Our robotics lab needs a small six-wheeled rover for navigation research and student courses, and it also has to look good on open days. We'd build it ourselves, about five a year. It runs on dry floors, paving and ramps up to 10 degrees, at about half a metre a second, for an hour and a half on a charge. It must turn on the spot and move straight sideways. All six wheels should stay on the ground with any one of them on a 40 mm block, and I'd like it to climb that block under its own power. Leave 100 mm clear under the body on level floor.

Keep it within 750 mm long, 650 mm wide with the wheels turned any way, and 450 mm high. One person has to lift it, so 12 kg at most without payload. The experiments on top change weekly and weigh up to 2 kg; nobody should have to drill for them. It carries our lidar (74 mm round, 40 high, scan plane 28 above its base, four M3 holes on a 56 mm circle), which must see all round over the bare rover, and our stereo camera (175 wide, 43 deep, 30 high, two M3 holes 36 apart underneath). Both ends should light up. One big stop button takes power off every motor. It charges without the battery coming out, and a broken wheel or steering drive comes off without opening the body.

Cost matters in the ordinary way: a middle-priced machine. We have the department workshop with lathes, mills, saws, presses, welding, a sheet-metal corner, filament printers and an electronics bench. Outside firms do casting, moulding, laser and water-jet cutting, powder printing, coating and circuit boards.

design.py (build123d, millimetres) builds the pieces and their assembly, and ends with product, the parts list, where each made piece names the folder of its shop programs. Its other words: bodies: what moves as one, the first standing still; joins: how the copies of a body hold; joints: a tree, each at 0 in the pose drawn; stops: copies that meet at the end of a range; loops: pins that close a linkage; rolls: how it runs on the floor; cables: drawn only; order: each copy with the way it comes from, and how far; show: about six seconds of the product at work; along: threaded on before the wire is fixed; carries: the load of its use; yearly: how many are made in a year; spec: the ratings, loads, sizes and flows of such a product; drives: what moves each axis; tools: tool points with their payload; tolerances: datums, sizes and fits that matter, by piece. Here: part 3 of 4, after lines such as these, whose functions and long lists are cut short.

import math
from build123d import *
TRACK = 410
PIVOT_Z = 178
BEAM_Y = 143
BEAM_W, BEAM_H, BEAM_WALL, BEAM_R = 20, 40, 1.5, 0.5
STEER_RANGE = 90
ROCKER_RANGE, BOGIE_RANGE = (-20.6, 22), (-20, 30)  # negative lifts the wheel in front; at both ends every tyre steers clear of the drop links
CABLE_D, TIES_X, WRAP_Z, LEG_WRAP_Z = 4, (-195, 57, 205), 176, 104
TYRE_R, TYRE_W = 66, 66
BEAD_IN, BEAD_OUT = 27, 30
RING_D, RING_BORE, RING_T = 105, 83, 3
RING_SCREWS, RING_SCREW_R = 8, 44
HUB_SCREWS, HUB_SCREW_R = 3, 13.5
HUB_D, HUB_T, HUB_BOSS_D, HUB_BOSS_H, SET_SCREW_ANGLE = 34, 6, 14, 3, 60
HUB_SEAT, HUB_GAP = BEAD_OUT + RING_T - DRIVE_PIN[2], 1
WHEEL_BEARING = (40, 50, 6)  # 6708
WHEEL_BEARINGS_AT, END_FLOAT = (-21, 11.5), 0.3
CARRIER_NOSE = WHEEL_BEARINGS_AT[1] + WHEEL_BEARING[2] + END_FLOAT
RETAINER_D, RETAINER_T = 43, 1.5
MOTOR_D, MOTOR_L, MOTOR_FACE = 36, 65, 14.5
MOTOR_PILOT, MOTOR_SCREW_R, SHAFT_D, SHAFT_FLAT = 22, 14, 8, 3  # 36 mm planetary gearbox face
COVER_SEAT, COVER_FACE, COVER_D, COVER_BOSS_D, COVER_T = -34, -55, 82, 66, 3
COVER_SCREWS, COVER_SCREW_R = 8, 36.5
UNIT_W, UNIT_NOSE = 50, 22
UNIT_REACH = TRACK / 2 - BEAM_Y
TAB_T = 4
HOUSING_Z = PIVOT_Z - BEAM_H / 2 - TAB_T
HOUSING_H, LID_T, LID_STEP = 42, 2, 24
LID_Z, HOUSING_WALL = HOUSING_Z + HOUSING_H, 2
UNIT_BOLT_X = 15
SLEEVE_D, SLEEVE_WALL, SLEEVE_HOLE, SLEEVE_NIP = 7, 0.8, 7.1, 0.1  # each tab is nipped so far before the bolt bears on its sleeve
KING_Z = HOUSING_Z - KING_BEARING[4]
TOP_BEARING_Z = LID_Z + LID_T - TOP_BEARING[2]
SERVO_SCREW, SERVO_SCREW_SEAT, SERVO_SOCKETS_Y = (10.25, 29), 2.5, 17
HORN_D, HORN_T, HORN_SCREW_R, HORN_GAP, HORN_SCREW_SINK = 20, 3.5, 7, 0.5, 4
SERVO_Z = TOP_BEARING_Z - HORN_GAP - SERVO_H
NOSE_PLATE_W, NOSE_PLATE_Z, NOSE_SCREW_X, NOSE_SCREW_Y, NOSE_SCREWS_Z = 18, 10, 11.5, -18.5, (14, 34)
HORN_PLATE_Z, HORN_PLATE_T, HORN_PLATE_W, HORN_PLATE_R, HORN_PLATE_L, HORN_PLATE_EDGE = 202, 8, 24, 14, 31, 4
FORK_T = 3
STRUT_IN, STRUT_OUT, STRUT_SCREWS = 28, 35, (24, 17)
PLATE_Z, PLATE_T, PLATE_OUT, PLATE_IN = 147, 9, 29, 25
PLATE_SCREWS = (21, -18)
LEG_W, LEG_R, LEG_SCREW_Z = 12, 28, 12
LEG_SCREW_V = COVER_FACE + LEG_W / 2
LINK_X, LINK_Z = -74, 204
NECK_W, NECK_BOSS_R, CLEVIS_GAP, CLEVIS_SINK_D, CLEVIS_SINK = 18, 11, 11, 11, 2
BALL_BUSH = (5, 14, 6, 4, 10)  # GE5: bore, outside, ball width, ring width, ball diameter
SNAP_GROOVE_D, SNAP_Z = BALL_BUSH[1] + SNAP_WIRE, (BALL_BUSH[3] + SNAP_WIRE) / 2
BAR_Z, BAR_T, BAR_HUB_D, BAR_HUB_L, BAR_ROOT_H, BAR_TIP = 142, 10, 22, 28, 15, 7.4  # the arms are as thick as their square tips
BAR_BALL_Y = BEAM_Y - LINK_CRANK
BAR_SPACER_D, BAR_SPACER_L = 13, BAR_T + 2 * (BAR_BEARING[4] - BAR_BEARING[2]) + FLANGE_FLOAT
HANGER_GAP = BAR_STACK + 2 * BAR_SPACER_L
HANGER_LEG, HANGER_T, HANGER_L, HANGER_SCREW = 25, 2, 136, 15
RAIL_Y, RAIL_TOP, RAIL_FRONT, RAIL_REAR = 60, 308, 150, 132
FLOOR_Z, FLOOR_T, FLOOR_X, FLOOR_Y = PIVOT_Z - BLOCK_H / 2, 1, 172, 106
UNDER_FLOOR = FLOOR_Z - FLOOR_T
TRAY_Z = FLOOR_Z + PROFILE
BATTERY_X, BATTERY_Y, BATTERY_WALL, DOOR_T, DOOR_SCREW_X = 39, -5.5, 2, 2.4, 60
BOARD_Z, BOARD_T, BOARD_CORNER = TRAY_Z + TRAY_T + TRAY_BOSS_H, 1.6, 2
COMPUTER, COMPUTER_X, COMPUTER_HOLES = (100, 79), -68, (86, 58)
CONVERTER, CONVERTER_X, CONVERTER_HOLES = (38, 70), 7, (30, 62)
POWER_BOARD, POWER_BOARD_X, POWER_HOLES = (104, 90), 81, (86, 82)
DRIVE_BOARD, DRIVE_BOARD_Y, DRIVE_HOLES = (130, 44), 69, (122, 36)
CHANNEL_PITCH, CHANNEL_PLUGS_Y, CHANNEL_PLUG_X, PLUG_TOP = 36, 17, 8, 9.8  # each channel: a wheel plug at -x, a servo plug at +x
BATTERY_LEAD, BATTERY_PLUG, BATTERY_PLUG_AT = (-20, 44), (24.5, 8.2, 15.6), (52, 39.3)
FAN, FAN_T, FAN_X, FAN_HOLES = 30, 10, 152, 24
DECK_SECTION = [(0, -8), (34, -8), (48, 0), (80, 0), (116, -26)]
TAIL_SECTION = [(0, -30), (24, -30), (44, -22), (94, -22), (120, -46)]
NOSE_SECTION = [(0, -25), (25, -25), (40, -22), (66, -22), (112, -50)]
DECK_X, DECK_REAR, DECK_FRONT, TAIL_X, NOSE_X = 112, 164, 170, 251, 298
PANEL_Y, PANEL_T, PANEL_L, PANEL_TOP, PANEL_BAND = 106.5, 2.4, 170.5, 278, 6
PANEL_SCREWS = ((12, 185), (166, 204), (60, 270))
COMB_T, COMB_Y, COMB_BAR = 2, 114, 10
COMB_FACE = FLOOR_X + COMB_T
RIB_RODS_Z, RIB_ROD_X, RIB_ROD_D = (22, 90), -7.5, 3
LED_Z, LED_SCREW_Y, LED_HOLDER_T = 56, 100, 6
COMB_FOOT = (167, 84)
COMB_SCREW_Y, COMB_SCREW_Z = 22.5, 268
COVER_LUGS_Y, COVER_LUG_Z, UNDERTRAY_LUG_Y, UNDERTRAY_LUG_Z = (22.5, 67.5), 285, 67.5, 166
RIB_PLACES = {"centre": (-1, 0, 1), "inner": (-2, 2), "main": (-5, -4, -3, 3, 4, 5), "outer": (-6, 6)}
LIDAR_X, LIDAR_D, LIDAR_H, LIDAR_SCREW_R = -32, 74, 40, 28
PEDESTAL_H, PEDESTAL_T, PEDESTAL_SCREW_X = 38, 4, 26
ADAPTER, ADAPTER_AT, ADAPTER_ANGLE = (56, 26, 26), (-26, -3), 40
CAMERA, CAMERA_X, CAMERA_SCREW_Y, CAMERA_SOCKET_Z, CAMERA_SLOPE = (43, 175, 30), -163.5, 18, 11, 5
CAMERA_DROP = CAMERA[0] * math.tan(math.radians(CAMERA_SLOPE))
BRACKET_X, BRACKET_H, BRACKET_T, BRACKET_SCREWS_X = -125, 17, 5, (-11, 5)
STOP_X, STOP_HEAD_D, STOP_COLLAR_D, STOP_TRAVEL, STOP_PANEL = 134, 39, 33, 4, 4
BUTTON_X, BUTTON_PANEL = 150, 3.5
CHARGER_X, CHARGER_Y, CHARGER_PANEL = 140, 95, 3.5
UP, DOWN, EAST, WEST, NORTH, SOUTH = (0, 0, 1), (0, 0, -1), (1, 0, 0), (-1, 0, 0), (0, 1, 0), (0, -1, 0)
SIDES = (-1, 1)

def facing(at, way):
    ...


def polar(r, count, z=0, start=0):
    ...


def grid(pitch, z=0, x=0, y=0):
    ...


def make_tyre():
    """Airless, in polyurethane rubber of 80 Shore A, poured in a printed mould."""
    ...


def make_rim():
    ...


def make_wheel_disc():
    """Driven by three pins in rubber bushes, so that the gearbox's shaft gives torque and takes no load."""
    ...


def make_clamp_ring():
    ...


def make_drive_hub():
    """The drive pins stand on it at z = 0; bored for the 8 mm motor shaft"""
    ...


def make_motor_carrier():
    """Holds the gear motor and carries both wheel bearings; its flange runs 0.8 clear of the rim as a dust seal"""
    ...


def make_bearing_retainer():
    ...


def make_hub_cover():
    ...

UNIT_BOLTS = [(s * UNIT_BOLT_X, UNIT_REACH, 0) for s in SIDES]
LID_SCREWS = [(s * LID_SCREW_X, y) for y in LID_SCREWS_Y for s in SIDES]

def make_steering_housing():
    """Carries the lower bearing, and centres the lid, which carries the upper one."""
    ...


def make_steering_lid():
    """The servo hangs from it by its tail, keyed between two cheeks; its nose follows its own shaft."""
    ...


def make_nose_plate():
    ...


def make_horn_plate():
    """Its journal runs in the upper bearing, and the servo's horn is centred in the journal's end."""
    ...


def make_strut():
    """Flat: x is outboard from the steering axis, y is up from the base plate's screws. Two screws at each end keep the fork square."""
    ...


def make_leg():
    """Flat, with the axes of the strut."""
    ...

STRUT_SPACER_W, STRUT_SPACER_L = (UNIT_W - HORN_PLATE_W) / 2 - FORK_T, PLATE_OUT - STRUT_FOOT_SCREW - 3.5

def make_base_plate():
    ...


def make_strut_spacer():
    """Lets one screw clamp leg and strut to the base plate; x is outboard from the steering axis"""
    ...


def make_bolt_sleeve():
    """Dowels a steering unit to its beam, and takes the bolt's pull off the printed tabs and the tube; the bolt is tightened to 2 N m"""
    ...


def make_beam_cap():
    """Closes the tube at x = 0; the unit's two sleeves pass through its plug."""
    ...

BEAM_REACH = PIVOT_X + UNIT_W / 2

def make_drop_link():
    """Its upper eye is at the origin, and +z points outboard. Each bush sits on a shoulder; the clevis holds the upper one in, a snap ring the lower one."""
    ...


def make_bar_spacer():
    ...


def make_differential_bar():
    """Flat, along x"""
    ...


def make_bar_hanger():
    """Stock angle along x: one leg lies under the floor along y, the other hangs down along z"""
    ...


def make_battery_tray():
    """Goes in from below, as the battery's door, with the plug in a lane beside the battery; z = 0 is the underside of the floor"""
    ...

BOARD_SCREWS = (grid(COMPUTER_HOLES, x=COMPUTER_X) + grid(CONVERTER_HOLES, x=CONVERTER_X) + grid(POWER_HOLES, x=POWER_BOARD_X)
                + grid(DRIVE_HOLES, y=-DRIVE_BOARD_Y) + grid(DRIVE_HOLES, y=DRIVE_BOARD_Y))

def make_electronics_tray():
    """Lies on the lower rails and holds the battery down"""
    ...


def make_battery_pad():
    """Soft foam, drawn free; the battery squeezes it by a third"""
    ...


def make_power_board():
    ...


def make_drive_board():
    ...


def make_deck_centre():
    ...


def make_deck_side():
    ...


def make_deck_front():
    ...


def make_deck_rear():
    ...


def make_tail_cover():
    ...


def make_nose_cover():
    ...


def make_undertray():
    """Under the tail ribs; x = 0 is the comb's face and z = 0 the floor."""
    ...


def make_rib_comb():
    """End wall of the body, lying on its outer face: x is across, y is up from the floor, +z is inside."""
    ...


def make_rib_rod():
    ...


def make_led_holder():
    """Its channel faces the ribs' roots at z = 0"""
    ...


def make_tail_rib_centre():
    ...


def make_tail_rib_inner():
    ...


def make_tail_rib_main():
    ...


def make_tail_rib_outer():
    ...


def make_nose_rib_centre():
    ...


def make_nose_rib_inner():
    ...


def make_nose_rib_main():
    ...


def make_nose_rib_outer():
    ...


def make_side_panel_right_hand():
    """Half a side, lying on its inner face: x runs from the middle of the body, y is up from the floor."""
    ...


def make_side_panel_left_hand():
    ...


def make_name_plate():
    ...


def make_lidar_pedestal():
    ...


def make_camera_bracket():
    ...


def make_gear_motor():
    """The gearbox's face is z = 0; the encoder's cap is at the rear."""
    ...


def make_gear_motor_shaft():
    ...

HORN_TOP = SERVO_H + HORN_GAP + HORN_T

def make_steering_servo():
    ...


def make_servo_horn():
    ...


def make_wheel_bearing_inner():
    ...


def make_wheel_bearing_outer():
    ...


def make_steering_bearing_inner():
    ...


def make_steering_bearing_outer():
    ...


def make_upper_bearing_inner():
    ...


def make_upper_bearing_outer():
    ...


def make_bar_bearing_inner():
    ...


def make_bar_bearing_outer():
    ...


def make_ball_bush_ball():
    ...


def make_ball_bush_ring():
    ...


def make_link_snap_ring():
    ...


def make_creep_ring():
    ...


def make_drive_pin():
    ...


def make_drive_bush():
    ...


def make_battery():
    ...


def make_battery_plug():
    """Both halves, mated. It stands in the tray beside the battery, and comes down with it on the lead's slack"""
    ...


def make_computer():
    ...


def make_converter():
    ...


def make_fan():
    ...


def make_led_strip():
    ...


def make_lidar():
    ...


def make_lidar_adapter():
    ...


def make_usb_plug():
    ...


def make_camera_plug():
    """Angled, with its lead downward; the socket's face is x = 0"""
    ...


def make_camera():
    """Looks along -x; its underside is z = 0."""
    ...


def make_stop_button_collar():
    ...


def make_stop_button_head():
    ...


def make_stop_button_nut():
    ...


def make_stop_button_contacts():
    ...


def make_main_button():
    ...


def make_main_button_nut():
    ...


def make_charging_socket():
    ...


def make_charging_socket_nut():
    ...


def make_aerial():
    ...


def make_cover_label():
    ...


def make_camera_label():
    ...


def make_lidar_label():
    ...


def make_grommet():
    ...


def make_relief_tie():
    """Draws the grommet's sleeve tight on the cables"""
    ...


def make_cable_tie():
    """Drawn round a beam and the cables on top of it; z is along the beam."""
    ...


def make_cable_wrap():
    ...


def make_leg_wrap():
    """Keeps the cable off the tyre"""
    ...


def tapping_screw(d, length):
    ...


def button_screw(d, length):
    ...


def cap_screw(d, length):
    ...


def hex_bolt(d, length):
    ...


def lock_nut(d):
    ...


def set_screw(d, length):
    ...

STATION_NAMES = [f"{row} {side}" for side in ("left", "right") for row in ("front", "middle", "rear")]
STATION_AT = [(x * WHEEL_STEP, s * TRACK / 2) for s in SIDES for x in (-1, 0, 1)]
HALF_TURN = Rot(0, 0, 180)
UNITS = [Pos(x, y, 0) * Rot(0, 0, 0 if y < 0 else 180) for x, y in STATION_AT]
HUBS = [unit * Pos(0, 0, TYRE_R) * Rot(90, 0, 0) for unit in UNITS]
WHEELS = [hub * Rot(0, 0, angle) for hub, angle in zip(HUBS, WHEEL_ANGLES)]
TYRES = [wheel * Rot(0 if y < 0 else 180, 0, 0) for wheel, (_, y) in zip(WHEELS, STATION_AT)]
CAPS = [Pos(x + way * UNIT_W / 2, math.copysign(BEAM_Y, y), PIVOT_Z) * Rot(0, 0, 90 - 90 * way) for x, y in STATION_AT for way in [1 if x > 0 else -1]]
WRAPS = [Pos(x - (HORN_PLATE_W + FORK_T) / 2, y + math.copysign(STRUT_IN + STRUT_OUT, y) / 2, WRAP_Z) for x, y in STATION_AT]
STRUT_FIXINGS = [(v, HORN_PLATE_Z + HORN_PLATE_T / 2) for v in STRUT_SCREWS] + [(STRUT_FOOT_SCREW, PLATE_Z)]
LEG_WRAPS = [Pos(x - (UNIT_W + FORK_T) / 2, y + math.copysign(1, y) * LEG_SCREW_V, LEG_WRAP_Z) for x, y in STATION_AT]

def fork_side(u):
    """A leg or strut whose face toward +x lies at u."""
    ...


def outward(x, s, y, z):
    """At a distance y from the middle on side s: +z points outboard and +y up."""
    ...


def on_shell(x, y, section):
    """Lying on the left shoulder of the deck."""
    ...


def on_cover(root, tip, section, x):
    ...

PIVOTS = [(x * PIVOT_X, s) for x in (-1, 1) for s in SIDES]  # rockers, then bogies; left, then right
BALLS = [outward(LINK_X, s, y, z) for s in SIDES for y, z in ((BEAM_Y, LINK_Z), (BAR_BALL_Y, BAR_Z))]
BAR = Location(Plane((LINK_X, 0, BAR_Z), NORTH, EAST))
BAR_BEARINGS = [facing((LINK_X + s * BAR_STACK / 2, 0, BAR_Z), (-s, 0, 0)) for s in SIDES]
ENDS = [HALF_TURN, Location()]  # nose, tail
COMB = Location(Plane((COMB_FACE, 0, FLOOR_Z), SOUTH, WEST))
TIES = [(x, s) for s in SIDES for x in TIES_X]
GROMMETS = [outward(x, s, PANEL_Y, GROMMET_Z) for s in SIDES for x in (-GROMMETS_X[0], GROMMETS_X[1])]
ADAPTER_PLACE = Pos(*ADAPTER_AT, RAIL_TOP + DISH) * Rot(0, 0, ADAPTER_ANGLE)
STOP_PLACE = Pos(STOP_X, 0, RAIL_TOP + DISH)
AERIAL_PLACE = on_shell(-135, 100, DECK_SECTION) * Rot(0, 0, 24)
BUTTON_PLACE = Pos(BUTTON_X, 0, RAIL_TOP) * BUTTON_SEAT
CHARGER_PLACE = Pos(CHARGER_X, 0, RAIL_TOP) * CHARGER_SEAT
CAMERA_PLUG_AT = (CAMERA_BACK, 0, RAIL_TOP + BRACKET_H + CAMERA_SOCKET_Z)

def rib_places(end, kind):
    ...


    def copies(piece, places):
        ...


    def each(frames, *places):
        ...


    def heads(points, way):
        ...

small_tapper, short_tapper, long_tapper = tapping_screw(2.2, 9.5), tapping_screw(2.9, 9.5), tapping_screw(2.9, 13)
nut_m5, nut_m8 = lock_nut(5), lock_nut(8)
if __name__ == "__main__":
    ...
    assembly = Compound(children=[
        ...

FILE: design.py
        *copies(make_cable_tie(), [Location(Plane((x, s * BEAM_Y, PIVOT_Z), (0, s, 0), (s, 0, 0))) for x, s in TIES]),  # Cable tie

        BAR * make_differential_bar(),  # Differential bar-1
        *copies(make_bar_hanger(), [Location(Plane((LINK_X + s * HANGER_GAP / 2, 0, UNDER_FLOOR), (0, s, 0), DOWN)) for s in SIDES]),  # Bar hanger
        *copies(make_bar_bearing_outer(), BAR_BEARINGS),  # Bar bearing outer
        *copies(make_bar_bearing_inner(), BAR_BEARINGS),  # Bar bearing inner
        *copies(make_bar_spacer(), [BAR * Pos(0, 0, k * (HANGER_GAP - BAR_SPACER_L) / 2 - BAR_SPACER_L / 2) for k in (-1, 0, 1)]),  # Bar spacer
        BAR * Pos(0, 0, HANGER_GAP / 2 + HANGER_T) * hex_bolt(8, 35),  # Bar bolt-1
        BAR * Pos(0, 0, -HANGER_GAP / 2 - HANGER_T) * Rot(180, 0, 0) * nut_m8,  # Bar nut-1
        *copies(make_drop_link(), BALLS[::2]),  # Drop link
        *copies(make_ball_bush_ring(), BALLS),  # Ball bush ring
        *copies(make_ball_bush_ball(), BALLS),  # Ball bush ball
        *copies(make_link_snap_ring(), each(BALLS[1::2], Pos(0, 0, SNAP_Z))),  # Link snap ring
        *copies(cap_screw(5, 25), each(BALLS[::2], Pos(0, 0, NECK_W / 2 - CLEVIS_SINK))),  # Clevis screw
        *copies(nut_m5, each(BALLS[::2], Rot(180, 0, 0) * Pos(0, 0, NECK_W / 2 - CLEVIS_SINK))),  # Clevis nut
        *copies(button_screw(5, 16), each(BALLS[1::2], Pos(0, 0, BALL_BUSH[2] / 2))),  # Link screw

        *copies(make_beam_cap(), CAPS),  # Beam cap
        *copies(make_steering_housing(), each(UNITS, Pos(0, 0, HOUSING_Z))),  # Steering housing
        *copies(make_steering_lid(), each(UNITS, Pos(0, 0, LID_Z))),  # Steering lid
        *copies(make_nose_plate(), each(UNITS, Pos(0, 0, HOUSING_Z))),  # Nose plate
        *copies(make_steering_servo(), each(UNITS, Pos(0, 0, SERVO_Z))),  # Steering servo
        *copies(make_servo_horn(), each(UNITS, Pos(0, 0, SERVO_Z))),  # Servo horn
        *copies(make_steering_bearing_outer(), each(UNITS, Pos(0, 0, KING_Z))),  # Steering bearing outer
        *copies(make_steering_bearing_inner(), each(UNITS, Pos(0, 0, KING_Z))),  # Steering bearing inner
        *copies(make_upper_bearing_outer(), each(UNITS, Pos(0, 0, TOP_BEARING_Z))),  # Upper bearing outer
        *copies(make_upper_bearing_inner(), each(UNITS, Pos(0, 0, TOP_BEARING_Z))),  # Upper bearing inner
        *copies(small_tapper, each(UNITS, *[Pos(s * SERVO_SCREW[0], SERVO_SCREW[1], LID_Z + SERVO_SCREW_SEAT) for s in SIDES])),  # Servo screw
        *copies(short_tapper, each(UNITS, *[Pos(x, y, LID_Z + LID_T + 0.5 * (y > LID_STEP)) for x, y in LID_SCREWS])),  # Lid screw
        *copies(small_tapper, each(UNITS, *[facing((s * NOSE_SCREW_X, NOSE_SCREW_Y, HOUSING_Z + z), (s, 0, 0)) for s in SIDES for z in NOSE_SCREWS_Z])),  # Nose screw
        *copies(make_bolt_sleeve(), each(UNITS, *[Pos(x, y, HOUSING_Z + SLEEVE_NIP) for x, y, _ in UNIT_BOLTS])),  # Bolt sleeve
        *copies(hex_bolt(5, 55), each(UNITS, *[Pos(s * UNIT_BOLT_X, UNIT_REACH, PIVOT_Z + BEAM_H / 2 + TAB_T) for s in SIDES])),  # Unit bolt
        *copies(nut_m5, each(UNITS, *heads([(s * UNIT_BOLT_X, UNIT_REACH, HOUSING_Z) for s in SIDES], DOWN))),  # Unit nut
        *copies(make_horn_plate(), each(UNITS, Pos(0, 0, HORN_PLATE_Z))),  # Horn plate
        *copies(cap_screw(3, 12), each(UNITS, *heads(polar(HORN_SCREW_R, 4, HORN_PLATE_Z + HORN_PLATE_T - HORN_SCREW_SINK, 45), UP))),  # Horn screw
        *copies(make_strut(), each(UNITS, fork_side(-HORN_PLATE_W / 2), fork_side(HORN_PLATE_W / 2 + FORK_T))),  # Strut
        *copies(button_screw(3, 8), each(UNITS, *[facing((s * (HORN_PLATE_W / 2 + FORK_T), -v, z), (s, 0, 0)) for s in SIDES for v, z in STRUT_FIXINGS])),  # Strut screw
        *copies(make_base_plate(), each(UNITS, Pos(0, 0, PLATE_Z))),  # Base plate
        *copies(make_strut_spacer(), each(UNITS, *[Location((s * (UNIT_W - STRUT_SPACER_W) / 2, 0, PLATE_Z), (0, 0, -90)) for s in SIDES])),  # Strut spacer
        *copies(make_leg(), each(UNITS, fork_side(-UNIT_W / 2), fork_side(UNIT_W / 2 + FORK_T))),  # Leg
        *copies(button_screw(3, 25), each(UNITS, *[facing((s * (UNIT_W / 2 + FORK_T), -PLATE_SCREWS[0], PLATE_Z), (s, 0, 0)) for s in SIDES])),  # Long plate screw
        *copies(button_screw(3, 10), each(UNITS, *[facing((s * (UNIT_W / 2 + FORK_T), -PLATE_SCREWS[1], PLATE_Z), (s, 0, 0)) for s in SIDES])),  # Short plate screw
        *copies(make_cable_wrap(), WRAPS),  # Cable wrap
        *copies(make_leg_wrap(), LEG_WRAPS),  # Leg wrap

        *copies(make_hub_cover(), HUBS),  # Hub cover
        *copies(long_tapper, each(HUBS, *[facing((s * (UNIT_W / 2 + FORK_T), t * LEG_SCREW_Z, LEG_SCREW_V), (s, 0, 0)) for s in SIDES for t in SIDES])),  # Leg screw
        *copies(short_tapper, each(HUBS, *heads(polar(COVER_SCREW_R, COVER_SCREWS, COVER_SEAT - COVER_T), DOWN))),  # Cover screw
        *copies(make_motor_carrier(), HUBS),  # Motor carrier
        *copies(make_gear_motor(), each(HUBS, Pos(0, 0, MOTOR_FACE))),  # Gear motor

        *copies(make_gear_motor_shaft(), each(WHEELS, Location((0, 0, MOTOR_FACE), (0, 0, SET_SCREW_ANGLE)))),  # Gear motor shaft
        *copies(make_bearing_retainer(), each(HUBS, Pos(0, 0, CARRIER_NOSE))),  # Bearing retainer
        *copies(button_screw(3, 10), each(HUBS, *heads(polar(MOTOR_SCREW_R, 4, CARRIER_NOSE + RETAINER_T, 45), UP))),  # Motor screw
        *copies(make_wheel_bearing_inner(), each(HUBS, *[Pos(0, 0, v) for v in WHEEL_BEARINGS_AT])),  # Wheel bearing inner
        *copies(make_wheel_bearing_outer(), each(HUBS, *[Pos(0, 0, v) for v in WHEEL_BEARINGS_AT])),  # Wheel bearing outer
        *copies(make_rim(), WHEELS),  # Rim
        *copies(make_creep_ring(), each(WHEELS, *[Pos(0, 0, v + WHEEL_BEARING[2] / 2) for v in WHEEL_BEARINGS_AT])),  # Creep ring
        *copies(make_tyre(), TYRES),  # Tyre
        *copies(make_drive_hub(), each(WHEELS, Pos(0, 0, HUB_SEAT))),  # Drive hub
        *copies(set_screw(4, 12), each(WHEELS, Rot(0, 0, SET_SCREW_ANGLE) * facing((SHAFT_FLAT + 12, 0, HUB_SEAT - HUB_T / 2), EAST))),  # Set screw
        *copies(make_wheel_disc(), each(WHEELS, Pos(0, 0, BEAD_IN))),  # Wheel disc
        *copies(make_drive_bush(), each(WHEELS, *heads(polar(HUB_SCREW_R, HUB_SCREWS, BEAD_OUT + RING_T - 1), DOWN))),  # Drive bush
        *copies(make_drive_pin(), each(WHEELS, *heads(polar(HUB_SCREW_R, HUB_SCREWS, HUB_SEAT), UP))),  # Drive pin
        *copies(button_screw(3, 10), each(WHEELS, *heads(polar(HUB_SCREW_R, HUB_SCREWS, BEAD_OUT + RING_T), UP))),  # Hub screw
        *copies(make_clamp_ring(), each(WHEELS, Pos(0, 0, BEAD_OUT))),  # Clamp ring
        *copies(tapping_screw(2.2, 13), each(WHEELS, *heads(polar(RING_SCREW_R, RING_SCREWS, BEAD_OUT + RING_T - 1), UP))),  # Ring screw

        Pos(BATTERY_X, 0, UNDER_FLOOR) * make_battery_tray(),  # Battery tray-1
        Pos(BATTERY_X, BATTERY_Y, UNDER_FLOOR) * make_battery(),  # Battery-1
        Pos(*BATTERY_PLUG_AT, UNDER_FLOOR) * make_battery_plug(),  # Battery plug-1
        Pos(BATTERY_X + 10, BATTERY_Y, TRAY_Z - 3) * make_battery_pad(),  # Battery pad-1
        Pos(0, 0, TRAY_Z) * make_electronics_tray(),  # Electronics tray-1
        Pos(COMPUTER_X, 0, BOARD_Z) * make_computer(),  # Computer-1
        Pos(CONVERTER_X, 0, BOARD_Z) * make_converter(),  # Converter-1
        Pos(POWER_BOARD_X, 0, BOARD_Z) * make_power_board(),  # Power board-1
        *copies(make_drive_board(), [Pos(0, s * DRIVE_BOARD_Y, BOARD_Z) * Rot(0, 0, 90 + 90 * s) for s in SIDES]),  # Drive board
        *copies(short_tapper, [Pos(x, y, BOARD_Z + BOARD_T) for x, y, _ in BOARD_SCREWS]),  # Board screw
        Pos(FAN_X, 0, FLOOR_Z) * make_fan(),  # Fan-1
        *copies(button_screw(3, 16), heads(grid((FAN_HOLES, FAN_HOLES), FLOOR_Z + FAN_T, FAN_X), UP)),  # Fan screw
        *copies(lock_nut(3), heads(grid((FAN_HOLES, FAN_HOLES), UNDER_FLOOR, FAN_X), DOWN)),  # Fan nut

        Pos(0, 0, RAIL_TOP) * make_deck_centre(),  # Deck centre-1
        *copies(make_deck_side(), each(ENDS, Pos(0, 0, RAIL_TOP))),  # Deck side
        HALF_TURN * Pos(DECK_X, 0, RAIL_TOP) * make_deck_front(),  # Deck front-1
        Pos(DECK_X, 0, RAIL_TOP) * make_deck_rear(),  # Deck rear-1
        HALF_TURN * Pos(DECK_FRONT, 0, RAIL_TOP) * make_nose_cover(),  # Nose cover-1
        Pos(DECK_REAR, 0, RAIL_TOP) * make_tail_cover(),  # Tail cover-1
        Pos(COMB_FACE, 0, FLOOR_Z) * make_undertray(),  # Undertray-1
        *copies(make_rib_comb(), each(ENDS, COMB)),  # Rib comb
        *copies(make_nose_rib_centre(), rib_places(ENDS[0], "centre")),  # Nose rib centre
        *copies(make_nose_rib_inner(), rib_places(ENDS[0], "inner")),  # Nose rib inner
        *copies(make_nose_rib_main(), rib_places(ENDS[0], "main")),  # Nose rib main
        *copies(make_nose_rib_outer(), rib_places(ENDS[0], "outer")),  # Nose rib outer
        *copies(make_tail_rib_centre(), rib_places(ENDS[1], "centre")),  # Tail rib centre
        *copies(make_tail_rib_inner(), rib_places(ENDS[1], "inner")),  # Tail rib inner
        *copies(make_tail_rib_main(), rib_places(ENDS[1], "main")[:3]),  # Tail rib main
        *copies(make_tail_rib_main(), rib_places(ENDS[1], "main")[3:]),  # Blue tail rib main
        rib_places(ENDS[1], "outer")[0] * make_tail_rib_outer(),  # Tail rib outer-1
        rib_places(ENDS[1], "outer")[1] * make_tail_rib_outer(),  # Blue tail rib outer-1
        *copies(make_rib_rod(), each(ENDS, *heads([(COMB_FACE + RIB_ROD_X, 0, FLOOR_Z + z) for z in RIB_RODS_Z], NORTH))),  # Rib rod
        *copies(make_led_holder(), each(ENDS, COMB * Pos(0, LED_Z, COMB_T + COMB_BAR))),  # LED holder
        *copies(make_led_strip(), each(ENDS, COMB * Pos(0, LED_Z, COMB_T + COMB_BAR + 2.4) * Rot(180, 0, 0))),  # LED strip
        *copies(long_tapper, each(ENDS, *[COMB * Pos(s * LED_SCREW_Y, LED_Z, COMB_T + COMB_BAR + LED_HOLDER_T) for s in SIDES])),  # Holder screw
        *copies(short_tapper, each(ENDS, *heads([(FLOOR_X, s * y, COVER_LUG_Z) for s in SIDES for y in COVER_LUGS_Y], WEST))),  # End cover screw
        *copies(short_tapper, heads([(FLOOR_X, s * UNDERTRAY_LUG_Y, UNDERTRAY_LUG_Z) for s in SIDES], WEST)),  # Undertray screw
        *copies(long_tapper, each(ENDS, *heads([(COMB_FACE, s * COMB_SCREW_Y, COMB_SCREW_Z) for s in SIDES], EAST))),  # Comb top screw
        *copies(short_tapper, each(ENDS, *heads([(COMB_FOOT[0], s * COMB_FOOT[1], UNDER_FLOOR) for s in SIDES], DOWN))),  # Comb foot screw
        *copies(make_side_panel_right_hand(), [outward(0, s, PANEL_Y, FLOOR_Z) for s in SIDES]),  # Side panel right hand
        *copies(make_side_panel_left_hand(), [outward(0, s, PANEL_Y, FLOOR_Z) for s in SIDES]),  # Side panel left hand
        *copies(short_tapper, [outward(t * x, s, PANEL_Y + PANEL_T, z) for s in SIDES for t in SIDES for x, z in PANEL_SCREWS]),  # Panel screw
        *copies(make_grommet(), GROMMETS),  # Grommet
        *copies(make_relief_tie(), each(GROMMETS, Pos(0, 0, -4.5))),  # Relief tie

        Pos(LIDAR_X, 0, RAIL_TOP) * make_lidar_pedestal(),  # Lidar pedestal-1
        Pos(LIDAR_X, 0, RAIL_TOP + PEDESTAL_H) * make_lidar(),  # Lidar-1
        *copies(button_screw(3, 8), each([Pos(LIDAR_X, 0, RAIL_TOP)], *heads(polar(LIDAR_SCREW_R, 4, PEDESTAL_H - PEDESTAL_T, 45), DOWN))),  # Lidar screw
        Pos(LIDAR_X, 0, RAIL_TOP + PEDESTAL_H + LIDAR_H) * make_lidar_label(),  # Lidar label-1
        ADAPTER_PLACE * make_lidar_adapter(),  # Lidar adapter-1
        ADAPTER_PLACE * Pos(ADAPTER[0] / 2, 0, 19) * make_usb_plug(),  # USB plug-1
        Pos(BRACKET_X, 0, RAIL_TOP) * make_camera_bracket(),  # Camera bracket-1
        Pos(CAMERA_X, 0, RAIL_TOP + BRACKET_H) * make_camera(),  # Camera-1
        *copies(button_screw(3, 10), heads([(CAMERA_X, s * CAMERA_SCREW_Y, RAIL_TOP + BRACKET_H - BRACKET_T) for s in SIDES], DOWN)),  # Camera screw
        Pos(CAMERA_PLUG_AT) * make_camera_plug(),  # Camera plug-1
        STOP_PLACE * make_stop_button_collar(),  # Stop button collar-1
        STOP_PLACE * make_stop_button_head(),  # Stop button head-1
        STOP_PLACE * Pos(0, 0, -STOP_PANEL - 6) * make_stop_button_nut(),  # Stop button nut-1
        STOP_PLACE * Pos(0, 0, -14) * make_stop_button_contacts(),  # Stop button contacts-1
        BUTTON_PLACE * make_main_button(),  # Main button-1
        BUTTON_PLACE * Pos(0, 0, -BUTTON_PANEL - 2) * make_main_button_nut(),  # Main button nut-1
        CHARGER_PLACE * make_charging_socket(),  # Charging socket-1
        CHARGER_PLACE * Pos(0, 0, -CHARGER_PANEL - 2) * make_charging_socket_nut(),  # Charging socket nut-1
        AERIAL_PLACE * make_aerial(),  # Aerial-1
        on_shell(-8.5, 96.5, DECK_SECTION) * make_name_plate(),  # Name plate-1
        HALF_TURN * on_cover(DECK_FRONT, NOSE_X, NOSE_SECTION, 243) * make_cover_label(),  # Cover label-1
        on_cover(DECK_REAR, TAIL_X, TAIL_SECTION, 201) * make_cover_label(),  # Cover label-2
        Location((CAMERA_X, 0, RAIL_TOP + BRACKET_H + CAMERA[2] - CAMERA_DROP / 2), (0, -CAMERA_SLOPE, 0)) * make_camera_label(),  # Camera label-1
    ])


# ---------------------------------------------------------------- product

BLACK, GREY, DECK_GREY, METAL, ZINC = "black plastic", "#8c8d90 plastic", "#4a4a4e plastic", "aluminium", "zinc steel"
PIECES = {}


def made(material, finish, *names):
    for name in names:
        PIECES[name] = {"folder": name.lower().replace(" ", "_"), "material": material, "finish": finish}


def bought(what, *names, **more):
    for name in names:
        PIECES[name] = {"bought": what, **more}


def thread(d, pitch, start, way, length, male=False):
    return {"male": male, "d": d, "pitch": pitch, "from": list(start), "to": [a + b * length for a, b in zip(start, way)]}


def bearing(what, name, inner, outer):
    bought(what, f"{name} inner", material="bearing steel", finish="ground steel", grams=inner)
    bought(what, f"{name} outer", material="bearing steel", finish="ground steel", grams=outer)


made("rubber", "black rubber", "Tyre")
made("PA12", GREY, "Rim", "Motor carrier", "Steering housing", "Steering lid", "Gooseneck", "Bogie insert", "Drop link")
made("PA12", "#66676a plastic", "Hub cover")
made("PA12", BLACK, "Wheel disc", "Electronics tray", "LED holder", "Beam cap", "Lidar pedestal", "Camera bracket")
made("PA12", DECK_GREY, "Deck centre", "Deck side", "Deck front", "Deck rear", "Nose cover", "Tail cover", "Undertray")
made("PETG", GREY, "Clamp ring")
made("PETG", "#66676a plastic", "Nose plate")
made("PETG", BLACK, "Rib comb", "Battery tray")
made("PETG", "#252527 plastic", "Side panel right hand", "Side panel left hand")
made("aluminium 6061-T6", METAL, "Drive hub", "Base plate", "Strut spacer", "Bolt sleeve", "Pivot block right hand", "Pivot block left hand", "Pivot spacer", "Stop pin",
     "Differential bar", "Rib rod")
made("aluminium 6061-T6", "#8c8d90 paint", "Horn plate")
made("aluminium 6063-T6", METAL, "Rocker beam", "Bogie beam", "Bar hanger", "Cross member", "Lower rail", "Post", "Top rail")
made("aluminium 5052-H32", METAL, "Floor", "Bearing retainer")
made("aluminium 7075-T6", METAL, "Pivot axle", "Leg", "Strut")
made("stainless steel 303", "stainless steel", "Bar spacer")
made("acrylic", "#b4f0c0 clear", *[f"Nose rib {kind}" for kind in RIB_PLACES])  # all ribs are clear, and take their tints from the LED strips
made("acrylic", "#10e6c0 translucent plastic", "Tail rib centre", "Tail rib inner")
made("acrylic", "#4ce88c translucent plastic", "Tail rib main", "Tail rib outer")
for kind in ("main", "outer"):
    PIECES[f"Blue tail rib {kind}"] = {**PIECES[f"Tail rib {kind}"], "finish": "#2896ff translucent plastic"}
made("PET", "white plastic", "Name plate")
made("foam", "black foam", "Battery pad")
made("FR4", "green", "Power board", "Drive board")

bought("TAPPING 2.9x9.5", "Lid screw", "Cover screw", "Board screw", "End cover screw", "Undertray screw", "Comb foot screw")
bought("TAPPING 2.9x9.5", "Panel screw", finish="blackened steel")
bought("TAPPING 2.9x13", "Leg screw", "Holder screw", "Comb top screw")
bought("TAPPING 2.2x9.5", "Nose screw", "Servo screw", finish="blackened steel")
bought("TAPPING 2.2x13", "Ring screw")
LOCK = "with nylon patch"  # DIN 267-28; liquid lock would craze the prints and the acrylic
bought(f"ISO7380 M3x8 {LOCK}", "Lidar screw", "Strut screw", finish=ZINC)
bought(f"ISO7380 M3x10 {LOCK}", "Hub screw", "Short plate screw", "Motor screw", "Camera screw", finish=ZINC)
bought(f"ISO7380 M3x25 {LOCK}", "Long plate screw", finish=ZINC)
bought(f"ISO7380 M4x8 {LOCK}", "Floor screw")
bought(f"ISO7380 M4x10 {LOCK}", "Slot screw", finish=ZINC)
bought(f"ISO7380 M5x12 {LOCK}", "Rail screw")
bought(f"ISO7380 M5x16 {LOCK}", "Link screw")
bought(f"ISO4762 M3x12 {LOCK}", "Horn screw", finish=ZINC)
bought(f"ISO4762 M5x25 {LOCK}", "Block screw")
bought(f"ISO4762 M5x50 {LOCK}", "Post screw")
bought(f"ISO4017 M8x12 {LOCK}", "Beam bolt")
bought(f"ISO4026 M4x12 {LOCK}", "Set screw")
bought("ISO7380 M3x16", "Fan screw")
bought("ISO4762 M5x25", "Clevis screw", finish="blackened steel")
bought("ISO4017 M5x55", "Unit bolt")
bought("ISO4017 M8x35", "Bar bolt")
bought("ISO10511 M3", "Fan nut")
bought("ISO7040 M5", "Unit nut", "Clevis nut")
bought("ISO7040 M8", "Axle nut", "Bar nut")
bought("ORING 49.5x1.5", "Creep ring")
bought("aluminium round spacer M3 x 5, plain, outside 6", "Drive pin", material="aluminium", finish=METAL, grams=0.3)
bought("hammer nut with spring leaf for profile 20, slot 6, M4, steel", "Slot nut", material="mild steel", finish=ZINC, grams=1.3, threads=[thread(4, 0.7, (0, 0, 1.3), DOWN, 4.4)])
bought("rubber sleeve 5.8 x 10 x 3.5, 60 Shore A", "Drive bush", material="rubber", finish="black rubber", grams=0.2)
bought("polyurethane buffer sleeve 9.6 x 18 x 13, 90 Shore A", "Stop buffer", material="rubber", finish="black rubber", grams=2.8)
bought("slit rubber grommet with sleeve for a 14 mm hole, 14 x 10, 2.4 mm panel", "Grommet", material="rubber", finish="black rubber", grams=1.2)
bought("cable tie 2.5 x 200, nylon, 80 N", "Cable tie", material="pa66", finish=BLACK, grams=0.4, flexible=True)
bought("cable tie 2.5 x 100, nylon, 80 N", "Relief tie", material="pa66", finish=BLACK, grams=0.2, flexible=True)
bought("self-adhesive harness tape 12 mm, fabric", "Cable wrap", "Leg wrap", material="fabric", finish="black fabric", grams=0.2)
bought("self-adhesive paper label 48 x 40", "Cover label", material="paper", finish="white paper", grams=0.2)
bought("self-adhesive paper label 38 x 66", "Camera label", material="paper", finish="white paper", grams=0.2)
bought("self-adhesive foil label 44 round", "Lidar label", material="PET", finish="light grey plastic", grams=0.2)
bearing("ball bearing 6708-2RS, 40 x 50 x 6, sealed", "Wheel bearing", 9.5, 13.5)
bearing("flanged ball bearing F6802-2RS, 15 x 24 x 5, sealed", "Steering bearing", 2.5, 5.2)
bearing("ball bearing 6705-2RS, 25 x 32 x 4, sealed", "Upper bearing", 2.8, 4.2)
bearing("flanged ball bearing F608-2RS, 8 x 22 x 7, sealed", "Pivot bearing", 4, 9)
bearing("flanged ball bearing F688-2RS, 8 x 16 x 5, sealed", "Bar bearing", 1.4, 3)
bought("spherical plain bearing GE5, 5 x 14 x 6", "Ball bush ball", material="bearing steel", finish="chrome", grams=2)
bought("spherical plain bearing GE5, 5 x 14 x 6", "Ball bush ring", material="bearing steel", finish="blackened steel", grams=2.5)
bought("round wire snap ring DIN 7993 B14, in a bore 14, wire 1", "Link snap ring", material="spring steel", finish="steel, oiled", grams=0.24, flexible=True)

MOTOR = "planetary gear motor 36 mm, 12 V 12 W, 71:1, 80 rpm, 0.6 N m, with Hall encoder and suppression capacitors"
SERVO = "serial bus servo 12 V, 345:1 steel gears, 2.9 N m, 12-bit magnetic encoder"
STOP = "emergency stop button, 22 mm panel hole, 39 mm skirted head, latching, 2 NC contacts, 3 A"
BUTTON = "black latching push switch, 12 mm panel hole, 36 V 2 A"
CHARGER = "charging socket for a 5.5 x 2.5 barrel plug, two tags, thin nut, 12 mm panel hole, 24 V 5 A"
bought(MOTOR, "Gear motor", material="steel and zinc", finish="steel", grams=205, threads=[thread(3, 0.5, at, DOWN, 7) for at in polar(MOTOR_SCREW_R, 4, 0, 45)])
bought(MOTOR, "Gear motor shaft", material="steel C45", finish="steel", grams=8)
bought(SERVO, "Steering servo", material="PA6-GF30", finish=BLACK, grams=55)
bought(SERVO, "Servo horn", material="aluminium", finish=METAL, grams=4, threads=[thread(3, 0.5, at, DOWN, HORN_T) for at in polar(HORN_SCREW_R, 4, HORN_TOP, 45)])
bought(STOP, "Stop button collar", material="pa6", finish="#f08a00 plastic", grams=14, threads=[thread(22, 1.5, (0, 0, -14), UP, 13.5, True)])
bought(STOP, "Stop button head", material="pa6", finish="#c8321a plastic", grams=12)
bought(STOP, "Stop button nut", material="pa6", finish="grey plastic", grams=3, threads=[thread(22, 1.5, (0, 0, 0), UP, 6)])
bought(STOP, "Stop button contacts", material="pa6", finish="grey plastic", grams=26)
bought(BUTTON, "Main button", material="aluminium", finish="black paint", grams=5, threads=[thread(12, 0.75, (0, 0, -11), UP, 11, True)])
bought(BUTTON, "Main button nut", material="brass", finish="nickel", grams=1, threads=[thread(12, 0.75, (0, 0, 0), UP, 2)])
bought(CHARGER, "Charging socket", material="pa6", finish=BLACK, grams=2.6, threads=[thread(12, 1, (0, 0, -14), UP, 14, True)])
bought(CHARGER, "Charging socket nut", material="brass", finish="nickel", grams=1, threads=[thread(12, 1, (0, 0, 0), UP, 2)])
bought("lithium-ion battery pack 4S2P, 14.4 V 6.7 Ah, 20 A lasting and 35 A peak, with protection board and thermistor, XT60 plug", "Battery", material="lithium-ion cells in shrink film", finish="blue plastic", grams=410)
bought("XT60 plug and socket, 30 A, on their leads", "Battery plug", material="pa66", finish="yellow plastic", grams=7)
bought("single-board computer with graphics processor, Wi-Fi, heat sink and fan, 9 to 19 V 15 W", "Computer", material="FR4 and aluminium", finish=BLACK, grams=175)
bought("step-down converter module 12 V 20 A", "Converter", material="FR4 and aluminium", finish="blue plastic", grams=75)
bought("axial fan 30 x 30 x 10, 5 V 0.5 W, 7 m3/h", "Fan", material="PBT-GF30", finish=BLACK, grams=8)
bought("addressable RGB LED strip 5 V 3 W, self-adhesive", "LED strip", material="polyimide", finish="white plastic", grams=5)
bought("360 degree scanning lidar, 30 m, 5 V 2 W", "Lidar", material="PC", finish=BLACK, grams=190, threads=[thread(3, 0.5, at, UP, 6) for at in polar(LIDAR_SCREW_R, 4, 0, 45)])
bought("USB serial adapter in a case, 5 V", "Lidar adapter", material="ABS", finish=BLACK, grams=22)
bought("USB plug, USB-A, moulded on its cable", "USB plug", material="PVC", finish="white plastic", grams=5)
bought("USB plug, USB-C, angled, moulded on its cable", "Camera plug", material="PVC", finish=BLACK, grams=3)
bought("stereo camera with inertial sensor, USB 5 V 2 W", "Camera", material="aluminium", finish="black paint", grams=229, threads=[thread(3, 0.5, (0, s * CAMERA_SCREW_Y, 0), UP, 6) for s in SIDES])
bought("Wi-Fi aerial, self-adhesive, with coaxial lead", "Aerial", material="brass", finish="brass", grams=1)


def nth(n, *names, of=1):
    """The n-th set of copies of each piece, counted from 0, where a set is `of` copies."""
    return [f"{name}-{n * of + k + 1}" for name in names for k in range(of)]


def one(name, n=0):
    return f"{name}-{n + 1}"


def minus(way):
    return tuple(-v for v in way)


SIDE_NAMES = ("left", "right")
CARRIERS = [f"{'rocker' if x < 0 else 'bogie'} {SIDE_NAMES[y > 0]}" for x, y in STATION_AT]  # the beam of each station
SWINGS = [f"{kind} {side}" for kind in ("rocker", "bogie") for side in SIDE_NAMES]  # the beam of each pivot
BLOCKS = [one(f"Pivot block {hand} hand", p // 2) for p, hand in enumerate(("left", "right", "right", "left"))]
PINS = [[0], [3], [1, 2], [4, 5]]  # the stop pins of each pivot
BODIES, JOINTS, JOINS, DRIVES, STOPS, LOOPS = {"frame": ["Floor-1"]}, [], [], [], [], []


def joint(name, on, at, axis, moves=None, kind="hinge", **more):
    JOINTS.append({"name": name, "type": kind, "on": on, "moves": moves or name, "at": list(at), "axis": list(axis), **more})


def join(how, piece, *others):
    JOINS.extend([piece, other, how] for other in others)


for p, (x, s) in enumerate(PIVOTS):
    BODIES[SWINGS[p]] = nth(p, "Pivot axle", "Pivot spacer", "Axle nut", "Beam bolt") + nth(p, "Pivot bearing inner", of=2)
    joint(SWINGS[p], "frame", (x, s * BEAM_Y, PIVOT_Z), SOUTH, range=list(ROCKER_RANGE if x < 0 else BOGIE_RANGE), holds_by="load", lifted=True)
    join("press", BLOCKS[p], *nth(p, "Pivot bearing outer", of=2))
    for n in PINS[p]:
        BODIES[SWINGS[p]] += nth(n, "Stop pin", "Stop buffer")
        join("press", one("Stop pin", n), one("Stop buffer", n), *nth(p % 2, *(("Rocker beam", "Gooseneck") if x < 0 else ("Bogie beam", "Bogie insert"))))

BODIES["differential"] = ["Differential bar-1", *nth(0, "Bar bearing outer", "Link screw", of=2)]
joint("differential", "frame", (LINK_X, 0, BAR_Z), EAST)
join("press", "Differential bar-1", *nth(0, "Bar bearing outer", of=2))
STOPS += [{"joint": "rocker left", "at": end, "between": [one("Stop buffer", PINS[p][0]), BLOCKS[p]]} for end, p in zip(ROCKER_RANGE, (1, 0))]  # one rocker rises until the other lands
for k, (s, side) in enumerate(zip(SIDES, SIDE_NAMES)):
    balls, ties = nth(k, "Ball bush ball", of=2), nth(k, "Cable tie", of=len(TIES_X))
    BODIES[f"rocker {side}"] += nth(k, "Rocker beam", "Gooseneck", "Clevis screw", "Clevis nut") + [balls[0], ties[0]]
    BODIES[f"bogie {side}"] += nth(k, "Bogie beam", "Bogie insert") + ties[1:]
    BODIES[f"link {side}"] = nth(k, "Drop link", "Link snap ring") + nth(k, "Ball bush ring", of=2)
    BODIES["differential"] += [balls[1]]
    joint(f"link {side}", f"rocker {side}", (LINK_X, s * BEAM_Y, LINK_Z), NORTH, kind="ball")
    LOOPS.append({"between": [f"link {side}", "differential"], "type": "ball", "at": [LINK_X, s * BAR_BALL_Y, BAR_Z], "axis": list(NORTH)})
    STOPS += [{"joint": f"bogie {side}", "at": end, "between": [one("Stop buffer", n), BLOCKS[2 + k]]} for end, n in zip(BOGIE_RANGE, PINS[2 + k])]
    join("press", one("Drop link", k), *nth(k, "Ball bush ring", of=2))
    join("snap", one("Link snap ring", k), one("Drop link", k))
    join("tie", ties[0], one("Rocker beam", k))
    join("tie", one("Bogie beam", k), *ties[1:])

# Steering units and wheels
for n, (name, (x, y)) in enumerate(zip(STATION_NAMES, STATION_AT)):
    BODIES[CARRIERS[n]] += (nth(n, "Beam cap", "Steering housing", "Steering lid", "Nose plate", "Steering servo", "Steering bearing outer", "Upper bearing outer")
                            + nth(n, "Bolt sleeve", "Unit bolt", "Unit nut", "Servo screw", of=2) + nth(n, "Lid screw", "Nose screw", of=4))
    BODIES[f"fork {name}"] = (nth(n, "Base plate", "Servo horn", "Steering bearing inner", "Upper bearing inner", "Horn plate", "Cable wrap", "Leg wrap", "Hub cover", "Motor carrier")
                              + nth(n, "Gear motor", "Bearing retainer") + nth(n, "Strut", "Strut spacer", "Leg", "Long plate screw", "Short plate screw", "Wheel bearing inner", of=2)
                              + nth(n, "Horn screw", "Leg screw", "Motor screw", of=4) + nth(n, "Strut screw", of=2 * len(STRUT_FIXINGS)) + nth(n, "Cover screw", of=COVER_SCREWS))
    BODIES[f"wheel {name}"] = (nth(n, "Rim", "Tyre", "Gear motor shaft", "Drive hub", "Set screw", "Wheel disc", "Clamp ring") + nth(n, "Wheel bearing outer", "Creep ring", of=2)
                               + nth(n, "Hub screw", "Drive pin", "Drive bush", of=HUB_SCREWS) + nth(n, "Ring screw", of=RING_SCREWS))
    joint(f"steer {name}", CARRIERS[n], (x, y, PIVOT_Z), UP, f"fork {name}", range=[-STEER_RANGE, STEER_RANGE])
    joint(f"wheel {name}", f"fork {name}", (x, y, TYRE_R), SOUTH)
    DRIVES.append({"joint": f"steer {name}", "by": nth(n, "Steering servo", "Servo horn"), "rated": 1.0, "peak": 2.9, "speed": 270})
    DRIVES.append({"joint": f"wheel {name}", "by": nth(n, "Gear motor", "Gear motor shaft"), "rated": 0.6, "peak": 1.2, "speed": 480})
    join("press", one("Steering housing", n), one("Steering bearing outer", n))
    join("press", one("Base plate", n), one("Steering bearing inner", n))
    join("press", one("Steering lid", n), one("Upper bearing outer", n))
    join("press", one("Horn plate", n), one("Upper bearing inner", n))
    for bush, pin in zip(*(nth(n, name, of=HUB_SCREWS) for name in ("Drive bush", "Drive pin"))):
        join("press", bush, pin, one("Wheel disc", n))
    join("press", one("Rim", n), *nth(n, "Wheel bearing outer", of=2))
    join("press", one("Motor carrier", n), *nth(n, "Wheel bearing inner", of=2))
    join("glue", one("Cable wrap", n), one("Strut", 2 * n + (y > 0)))
    join("glue", one("Leg wrap", n), one("Leg", 2 * n + (y > 0)))

# Body
BODIES["stop head"] = ["Stop button head-1"]
joint("stop", "frame", (STOP_X, 0, RAIL_TOP), DOWN, "stop head", "slide", range=[0, STOP_TRAVEL], holds_by=["Stop button head-1", "Stop button collar-1"])
for k in (0, 1):
    join("glue", one("LED strip", k), one("LED holder", k))
# These stick by their adhesive backs, and the adapter by foam tape
JOINS += [[a, b, "glue"] for a, b in (("Battery pad-1", "Electronics tray-1"), ("Lidar adapter-1", "Deck centre-1"), ("Aerial-1", "Deck front-1"), ("Name plate-1", "Deck side-1"),
                                      ("Cover label-1", "Nose cover-1"), ("Cover label-2", "Tail cover-1"), ("Camera label-1", "Camera-1"), ("Lidar label-1", "Lidar-1"))]
for k, hand in enumerate(("left", "right", "right", "left")):
    join("press", one("Grommet", k), one(f"Side panel {hand} hand", k // 2))
    join("tie", one("Relief tie", k), one("Grommet", k))
join("rests", "Battery plug-1", "Battery tray-1")
JOINS += [["USB plug-1", "Lidar adapter-1", "press"], ["Camera plug-1", "Camera-1", "press"]]  # held by the sockets' spring contacts
join("snap", "Stop button contacts-1", "Stop button collar-1")


# ---------------------------------------------------------------- order of assembly


def put(copies, way=None, travel=20):
    step = {"put": [copies] if isinstance(copies, str) else list(copies)}
    return {**step, "from": list(way), "travel": travel} if way else step


def sub(name, steps, way, travel):
    """Built aside, then fitted as one."""
    return [{"group": name, "steps": steps}, put(f"@{name}", way, travel)]


def rings(name, n):
    return nth(n, f"{name} outer", f"{name} inner")


def opposed(copies, way, travel=20):
    """The first half of the copies come from the side opposite to way, the rest from way."""
    half = len(copies) // 2
    return [put(copies[:half], minus(way), travel), put(copies[half:], way, travel)]


def wheel_steps(n, out, across):
    inward, key = minus(out), (WHEELS[n] * Rot(0, 0, SET_SCREW_ANGLE)).x_axis.direction
    rim = [put(nth(n, "Rim")), *opposed(nth(n, "Creep ring", of=2), out)]
    disc = [put(nth(n, "Wheel disc")), put(nth(n, "Drive bush", of=HUB_SCREWS), inward), put(nth(n, "Drive pin", of=HUB_SCREWS), inward)]
    return [put(nth(n, "Motor carrier")), put(nth(n, "Gear motor", "Gear motor shaft"), inward, 70), put(rings("Wheel bearing", 2 * n), out, 45),
            *sub(f"rim {n + 1}", rim, out, 60), put(rings("Wheel bearing", 2 * n + 1), out), put(nth(n, "Bearing retainer"), out), put(nth(n, "Motor screw", of=4), out),
            put(nth(n, "Drive hub"), out), put(nth(n, "Set screw"), [round(v, 4) for v in key], 60), put(nth(n, "Tyre"), out, 70),
            *sub(f"disc {n + 1}", disc, out, 20), put(nth(n, "Hub screw", of=HUB_SCREWS), out), put(nth(n, "Clamp ring"), out), put(nth(n, "Ring screw", of=RING_SCREWS), out),
            put(nth(n, "Hub cover"), inward, 30), put(nth(n, "Cover screw", of=COVER_SCREWS), inward, 30),
            *opposed(nth(n, "Leg", of=2), across), *opposed(nth(n, "Leg screw", of=4), across)]


def unit_steps(n, out):
    across = (-out[1], 0, 0)
    lid = [put(nth(n, "Steering lid")), put(rings("Upper bearing", n), UP), put(nth(n, "Horn plate"), UP), put(nth(n, "Steering servo", "Servo horn"), DOWN),
           put(nth(n, "Horn screw", of=4), UP), put(nth(n, "Servo screw", of=2), UP)]
    return [put(nth(n, "Steering housing")), put(rings("Steering bearing", n), DOWN), put(nth(n, "Base plate"), DOWN), put(nth(n, "Nose plate"), out),
            *opposed(nth(n, "Nose screw", of=4), across, 25), *sub(f"lid {n + 1}", lid, UP, 45), put(nth(n, "Lid screw", of=4), UP), *opposed(nth(n, "Strut", of=2), across),
            *opposed(nth(n, "Strut screw", of=2 * len(STRUT_FIXINGS)), across), *sub(f"wheel {STATION_NAMES[n]}", wheel_steps(n, out, across), DOWN, 80),
            *opposed(nth(n, "Short plate screw", of=2), across), put(nth(n, "Strut spacer", of=2), out), *opposed(nth(n, "Long plate screw", of=2), across, 30)]


def station_steps(n, out):
    return [put(nth(n, "Beam cap"), EAST if STATION_AT[n][0] > 0 else WEST, 50), *sub(f"unit {STATION_NAMES[n]}", unit_steps(n, out), out, 60),
            put(nth(n, "Bolt sleeve", of=2), UP, 55), put(nth(n, "Unit bolt", of=2), UP, 60), put(nth(n, "Unit nut", of=2), DOWN, 10)]


def beam_steps(p, out):
    k = p % 2
    if p < 2:
        steps = [put(nth(k, "Rocker beam")), put(nth(k, "Gooseneck"), EAST, 90)]
    else:
        steps = [put(nth(k, "Bogie beam")), *station_steps(3 * k + 2, out), put(nth(k, "Bogie insert"), WEST, 2 * BEAM_REACH)]
    for n in PINS[p]:
        steps += sub(f"stop {n + 1}", [put(nth(n, "Stop pin")), put(nth(n, "Stop buffer"), out, 35)], minus(out), 25)
    return steps + station_steps(3 * k + p // 2, out)


def pivot_steps(p, out):
    """The axle leads the spacer and the inner bearing in."""
    return [put(BLOCKS[p]), put(rings("Pivot bearing", 2 * p), out), put(nth(p, "Pivot axle"), out, 60), put(nth(p, "Pivot spacer"), minus(out), 55),
            put(rings("Pivot bearing", 2 * p + 1), minus(out), 25), put(nth(p, "Axle nut"), minus(out))]


def end_steps(k, out):
    if k:
        ribs = nth(0, "Tail rib centre", "Tail rib main", "Blue tail rib main", of=3) + nth(0, "Tail rib inner", of=2) + nth(0, "Tail rib outer", "Blue tail rib outer")
    else:
        ribs = [copy for kind, places in RIB_PLACES.items() for copy in nth(0, f"Nose rib {kind}", of=len(places))]
    light = [put(nth(k, "LED holder")), put(nth(k, "LED strip"), out)]
    steps = [put(nth(k, "Rib comb")), put(ribs, out), put(nth(k, "Rib rod", of=2), NORTH, 2 * PANEL_Y + 10), *sub(f"light {k + 1}", light, minus(out), 20),
             put(nth(k, "Holder screw", of=2), minus(out)), put(("Nose cover-1", "Tail cover-1")[k], UP, 60), put(nth(k, "End cover screw", of=4), minus(out))]
    return steps + ([put("Undertray-1", DOWN, 40), put(nth(0, "Undertray screw", of=2), minus(out))] if k else [])


def through_panel(name, place):
    way = [round(v, 4) for v in place.z_axis.direction]
    return [put(one(name), way, 25), put(one(f"{name} nut"), minus(way), 18)]


def slide_nuts(numbers, way, travel):
    return [put(one("Slot nut", n), way, travel) for n in numbers]


HANGER_FIX, DOOR_FIX = (nth(k, "Floor screw", of=4) for k in range(2))
TRAY_FIX, DECK_FIX, PEDESTAL_FIX, BRACKET_FIX = (nth(k, "Slot screw", of=4) for k in range(4))
PANEL_END_FIX = nth(0, "Panel screw", of=4 * len(PANEL_SCREWS))[1::len(PANEL_SCREWS)]
ORDER = [put("Floor-1"), put(nth(0, "Cross member", of=2), DOWN), put(nth(0, "Lower rail", of=2), UP),
         *slide_nuts((4, 5, 2, 3, 0, 1, 8, 9), WEST, 130), *slide_nuts((6, 7, 10, 11), EAST, 50),
         put(nth(0, "Post", of=4), UP), put(nth(0, "Post screw", of=4), DOWN, 60), *slide_nuts(range(12, 16), UP, 25)]
for p, (x, s) in enumerate(PIVOTS):
    ORDER += sub(f"pivot {SWINGS[p]}", pivot_steps(p, (0, s, 0)), UP, 30) + [put(nth(p, "Block screw", of=2), DOWN, 35)]
ORDER += [*sub("differential", [put("Bar hanger-2"), put("Bar bolt-1", EAST, 40), put("Bar spacer-3", WEST, 35),  # all is threaded onto the bolt
                                *sub("bar", [put("Differential bar-1"), put(rings("Bar bearing", 1), EAST)], WEST, 35), put("Bar spacer-2", WEST, 30), put(rings("Bar bearing", 0), WEST, 25),
                                put("Bar spacer-1", WEST), put("Bar hanger-1", WEST), put("Bar nut-1", WEST)], DOWN, 40),
          put(HANGER_FIX, DOWN), put("Fan-1", UP), put(nth(0, "Fan screw", of=4), UP), put(nth(0, "Fan nut", of=4), DOWN),
          *sub("electronics", [put("Electronics tray-1"), put("Battery pad-1", DOWN), put(nth(0, "Computer", "Converter", "Power board") + nth(0, "Drive board", of=2), UP),
                               put(nth(0, "Board screw", of=len(BOARD_SCREWS)), UP)], UP, 130),
          put(TRAY_FIX, UP), put(nth(0, "Rail screw", of=4), UP), put(nth(0, "Top rail", of=2), EAST, 300), *slide_nuts((18, 19, 16, 17, 22, 23, 20, 21), WEST, 160),
          put(nth(0, "Deck side", of=2), EAST, 260)]
# While the top and both ends are open, each beam's leads are passed through the panel's slot and plugged in; then the slit grommets close on them and are tied
for k, s in enumerate(SIDES):
    out, (ball_top, ball_low) = (0, s, 0), (nth(2 * k + end, "Ball bush ring", "Ball bush ball") for end in (0, 1))
    ORDER += [put(nth(k, "Side panel right hand"), out, 40), put(nth(k, "Side panel left hand"), out, 40), put([c for c in nth(k, "Panel screw", of=6) if c not in PANEL_END_FIX], out)]
    for p in (k, 2 + k):
        ORDER += sub(SWINGS[p], beam_steps(p, out), out, 40) + [put(nth(p, "Beam bolt"), out)]
    ORDER += [*sub(f"link {SIDE_NAMES[k]}", [put(nth(k, "Drop link")), put(ball_top, out), put(ball_low, out), put(nth(k, "Link snap ring"), out)], EAST, 25),
              put(nth(k, "Clevis screw"), out, 30), put(nth(k, "Clevis nut"), minus(out), 12), put(nth(k, "Link screw"), out),
              put(nth(k, "Grommet", of=2), out, 8), {"put": nth(k, "Relief tie", of=2), "in_place": "tied"}]

ORDER += [put("Deck centre-1", EAST, 260), put("Deck front-1", WEST, 60),
          *sub("buttons", [put("Deck rear-1"), put(["Stop button collar-1", "Stop button head-1"], UP), put("Stop button nut-1", DOWN), put("Stop button contacts-1", DOWN),
                           *through_panel("Main button", BUTTON_PLACE), *through_panel("Charging socket", CHARGER_PLACE)], EAST, 60),
          *opposed(DECK_FIX, EAST, 40), put("Lidar adapter-1", UP), put("USB plug-1", [round(v, 4) for v in ADAPTER_PLACE.x_axis.direction], 12),
          *sub("lidar", [put("Lidar pedestal-1"), put("Lidar-1", UP), put(nth(0, "Lidar screw", of=4), DOWN)], UP, 40), put(PEDESTAL_FIX, UP),
          *sub("camera", [put("Camera bracket-1"), put("Camera-1", UP), put(nth(0, "Camera screw", of=2), DOWN), put("Camera plug-1", EAST, 10)], UP, 30), put(BRACKET_FIX, UP)]
for k, out in enumerate((WEST, EAST)):  # the ends close the body once all leads are in
    ORDER += sub(("nose", "tail")[k], end_steps(k, out), out, 40) + [put(nth(k, "Comb top screw", of=2), out, 130), put(nth(k, "Comb foot screw", of=2), DOWN)]
ORDER += [*opposed(PANEL_END_FIX, NORTH), put(["Aerial-1", "Name plate-1", "Camera label-1", "Lidar label-1", *nth(0, "Cover label", of=2)], UP, 8),
          {"put": nth(0, "Cable tie", of=len(TIES)), "in_place": "tied"}, {"put": nth(0, "Cable wrap", "Leg wrap", of=len(WRAPS)), "in_place": "wound"},
          *sub("battery", [put("Battery tray-1"), put("Battery-1", UP), put("Battery plug-1", UP)], DOWN, 40), put(DOOR_FIX, DOWN)]

# ---------------------------------------------------------------- cables

CABLES = []
BLUE, BLACK_LEAD, RED_LEAD, WHITE_LEAD = "#1b3a8f plastic", "black rubber", "#b3261e plastic", "white plastic"


def cable(d, finish, *runs):
    """Each run is a body and the points on it; a point may end with the way that the cable heads there."""
    stops = [(body, Vector(p[:3]), p[3:]) for body, *points in runs for p in points]
    through = []
    for k, (body, at, way) in enumerate(stops):
        before, after = stops[max(k - 1, 0)][1], stops[min(k + 1, len(stops) - 1)][1]
        heading = Vector(way[0]) if way else sum((v.normalized() for v in (at - before, after - at) if v.length), Vector())
        through.append([body, [round(v, 1) for v in at], [round(v, 2) for v in heading.normalized()]])
    CABLES.append({"d": d, "finish": finish, "through": through})


def run(body, s, *points, x=0):
    """Points given for the left side, about x, and taken over to side s."""
    return (body, *[(x + p[0], -s * p[1], p[2], *[(w[0], -s * w[1], w[2]) for w in p[3:]]) for p in points])


ON_BOARDS = BOARD_Z + BOARD_T + PLUG_TOP
BEAM_TOP, LID_TOP, PLUG_Y = PIVOT_Z + BEAM_H / 2, HOUSING_Z + HOUSING_H + LID_T + TAB_T, CHANNEL_PLUGS_Y - DRIVE_BOARD_Y
WRAP_X, WRAP_Y, HUB_Y = -HORN_PLATE_W / 2 - FORK_T - 2.1, -(TRACK + STRUT_IN + STRUT_OUT) / 2, -TRACK / 2
BY_LEG = (-UNIT_W / 2 - FORK_T - 2.1, HUB_Y - LEG_SCREW_V)
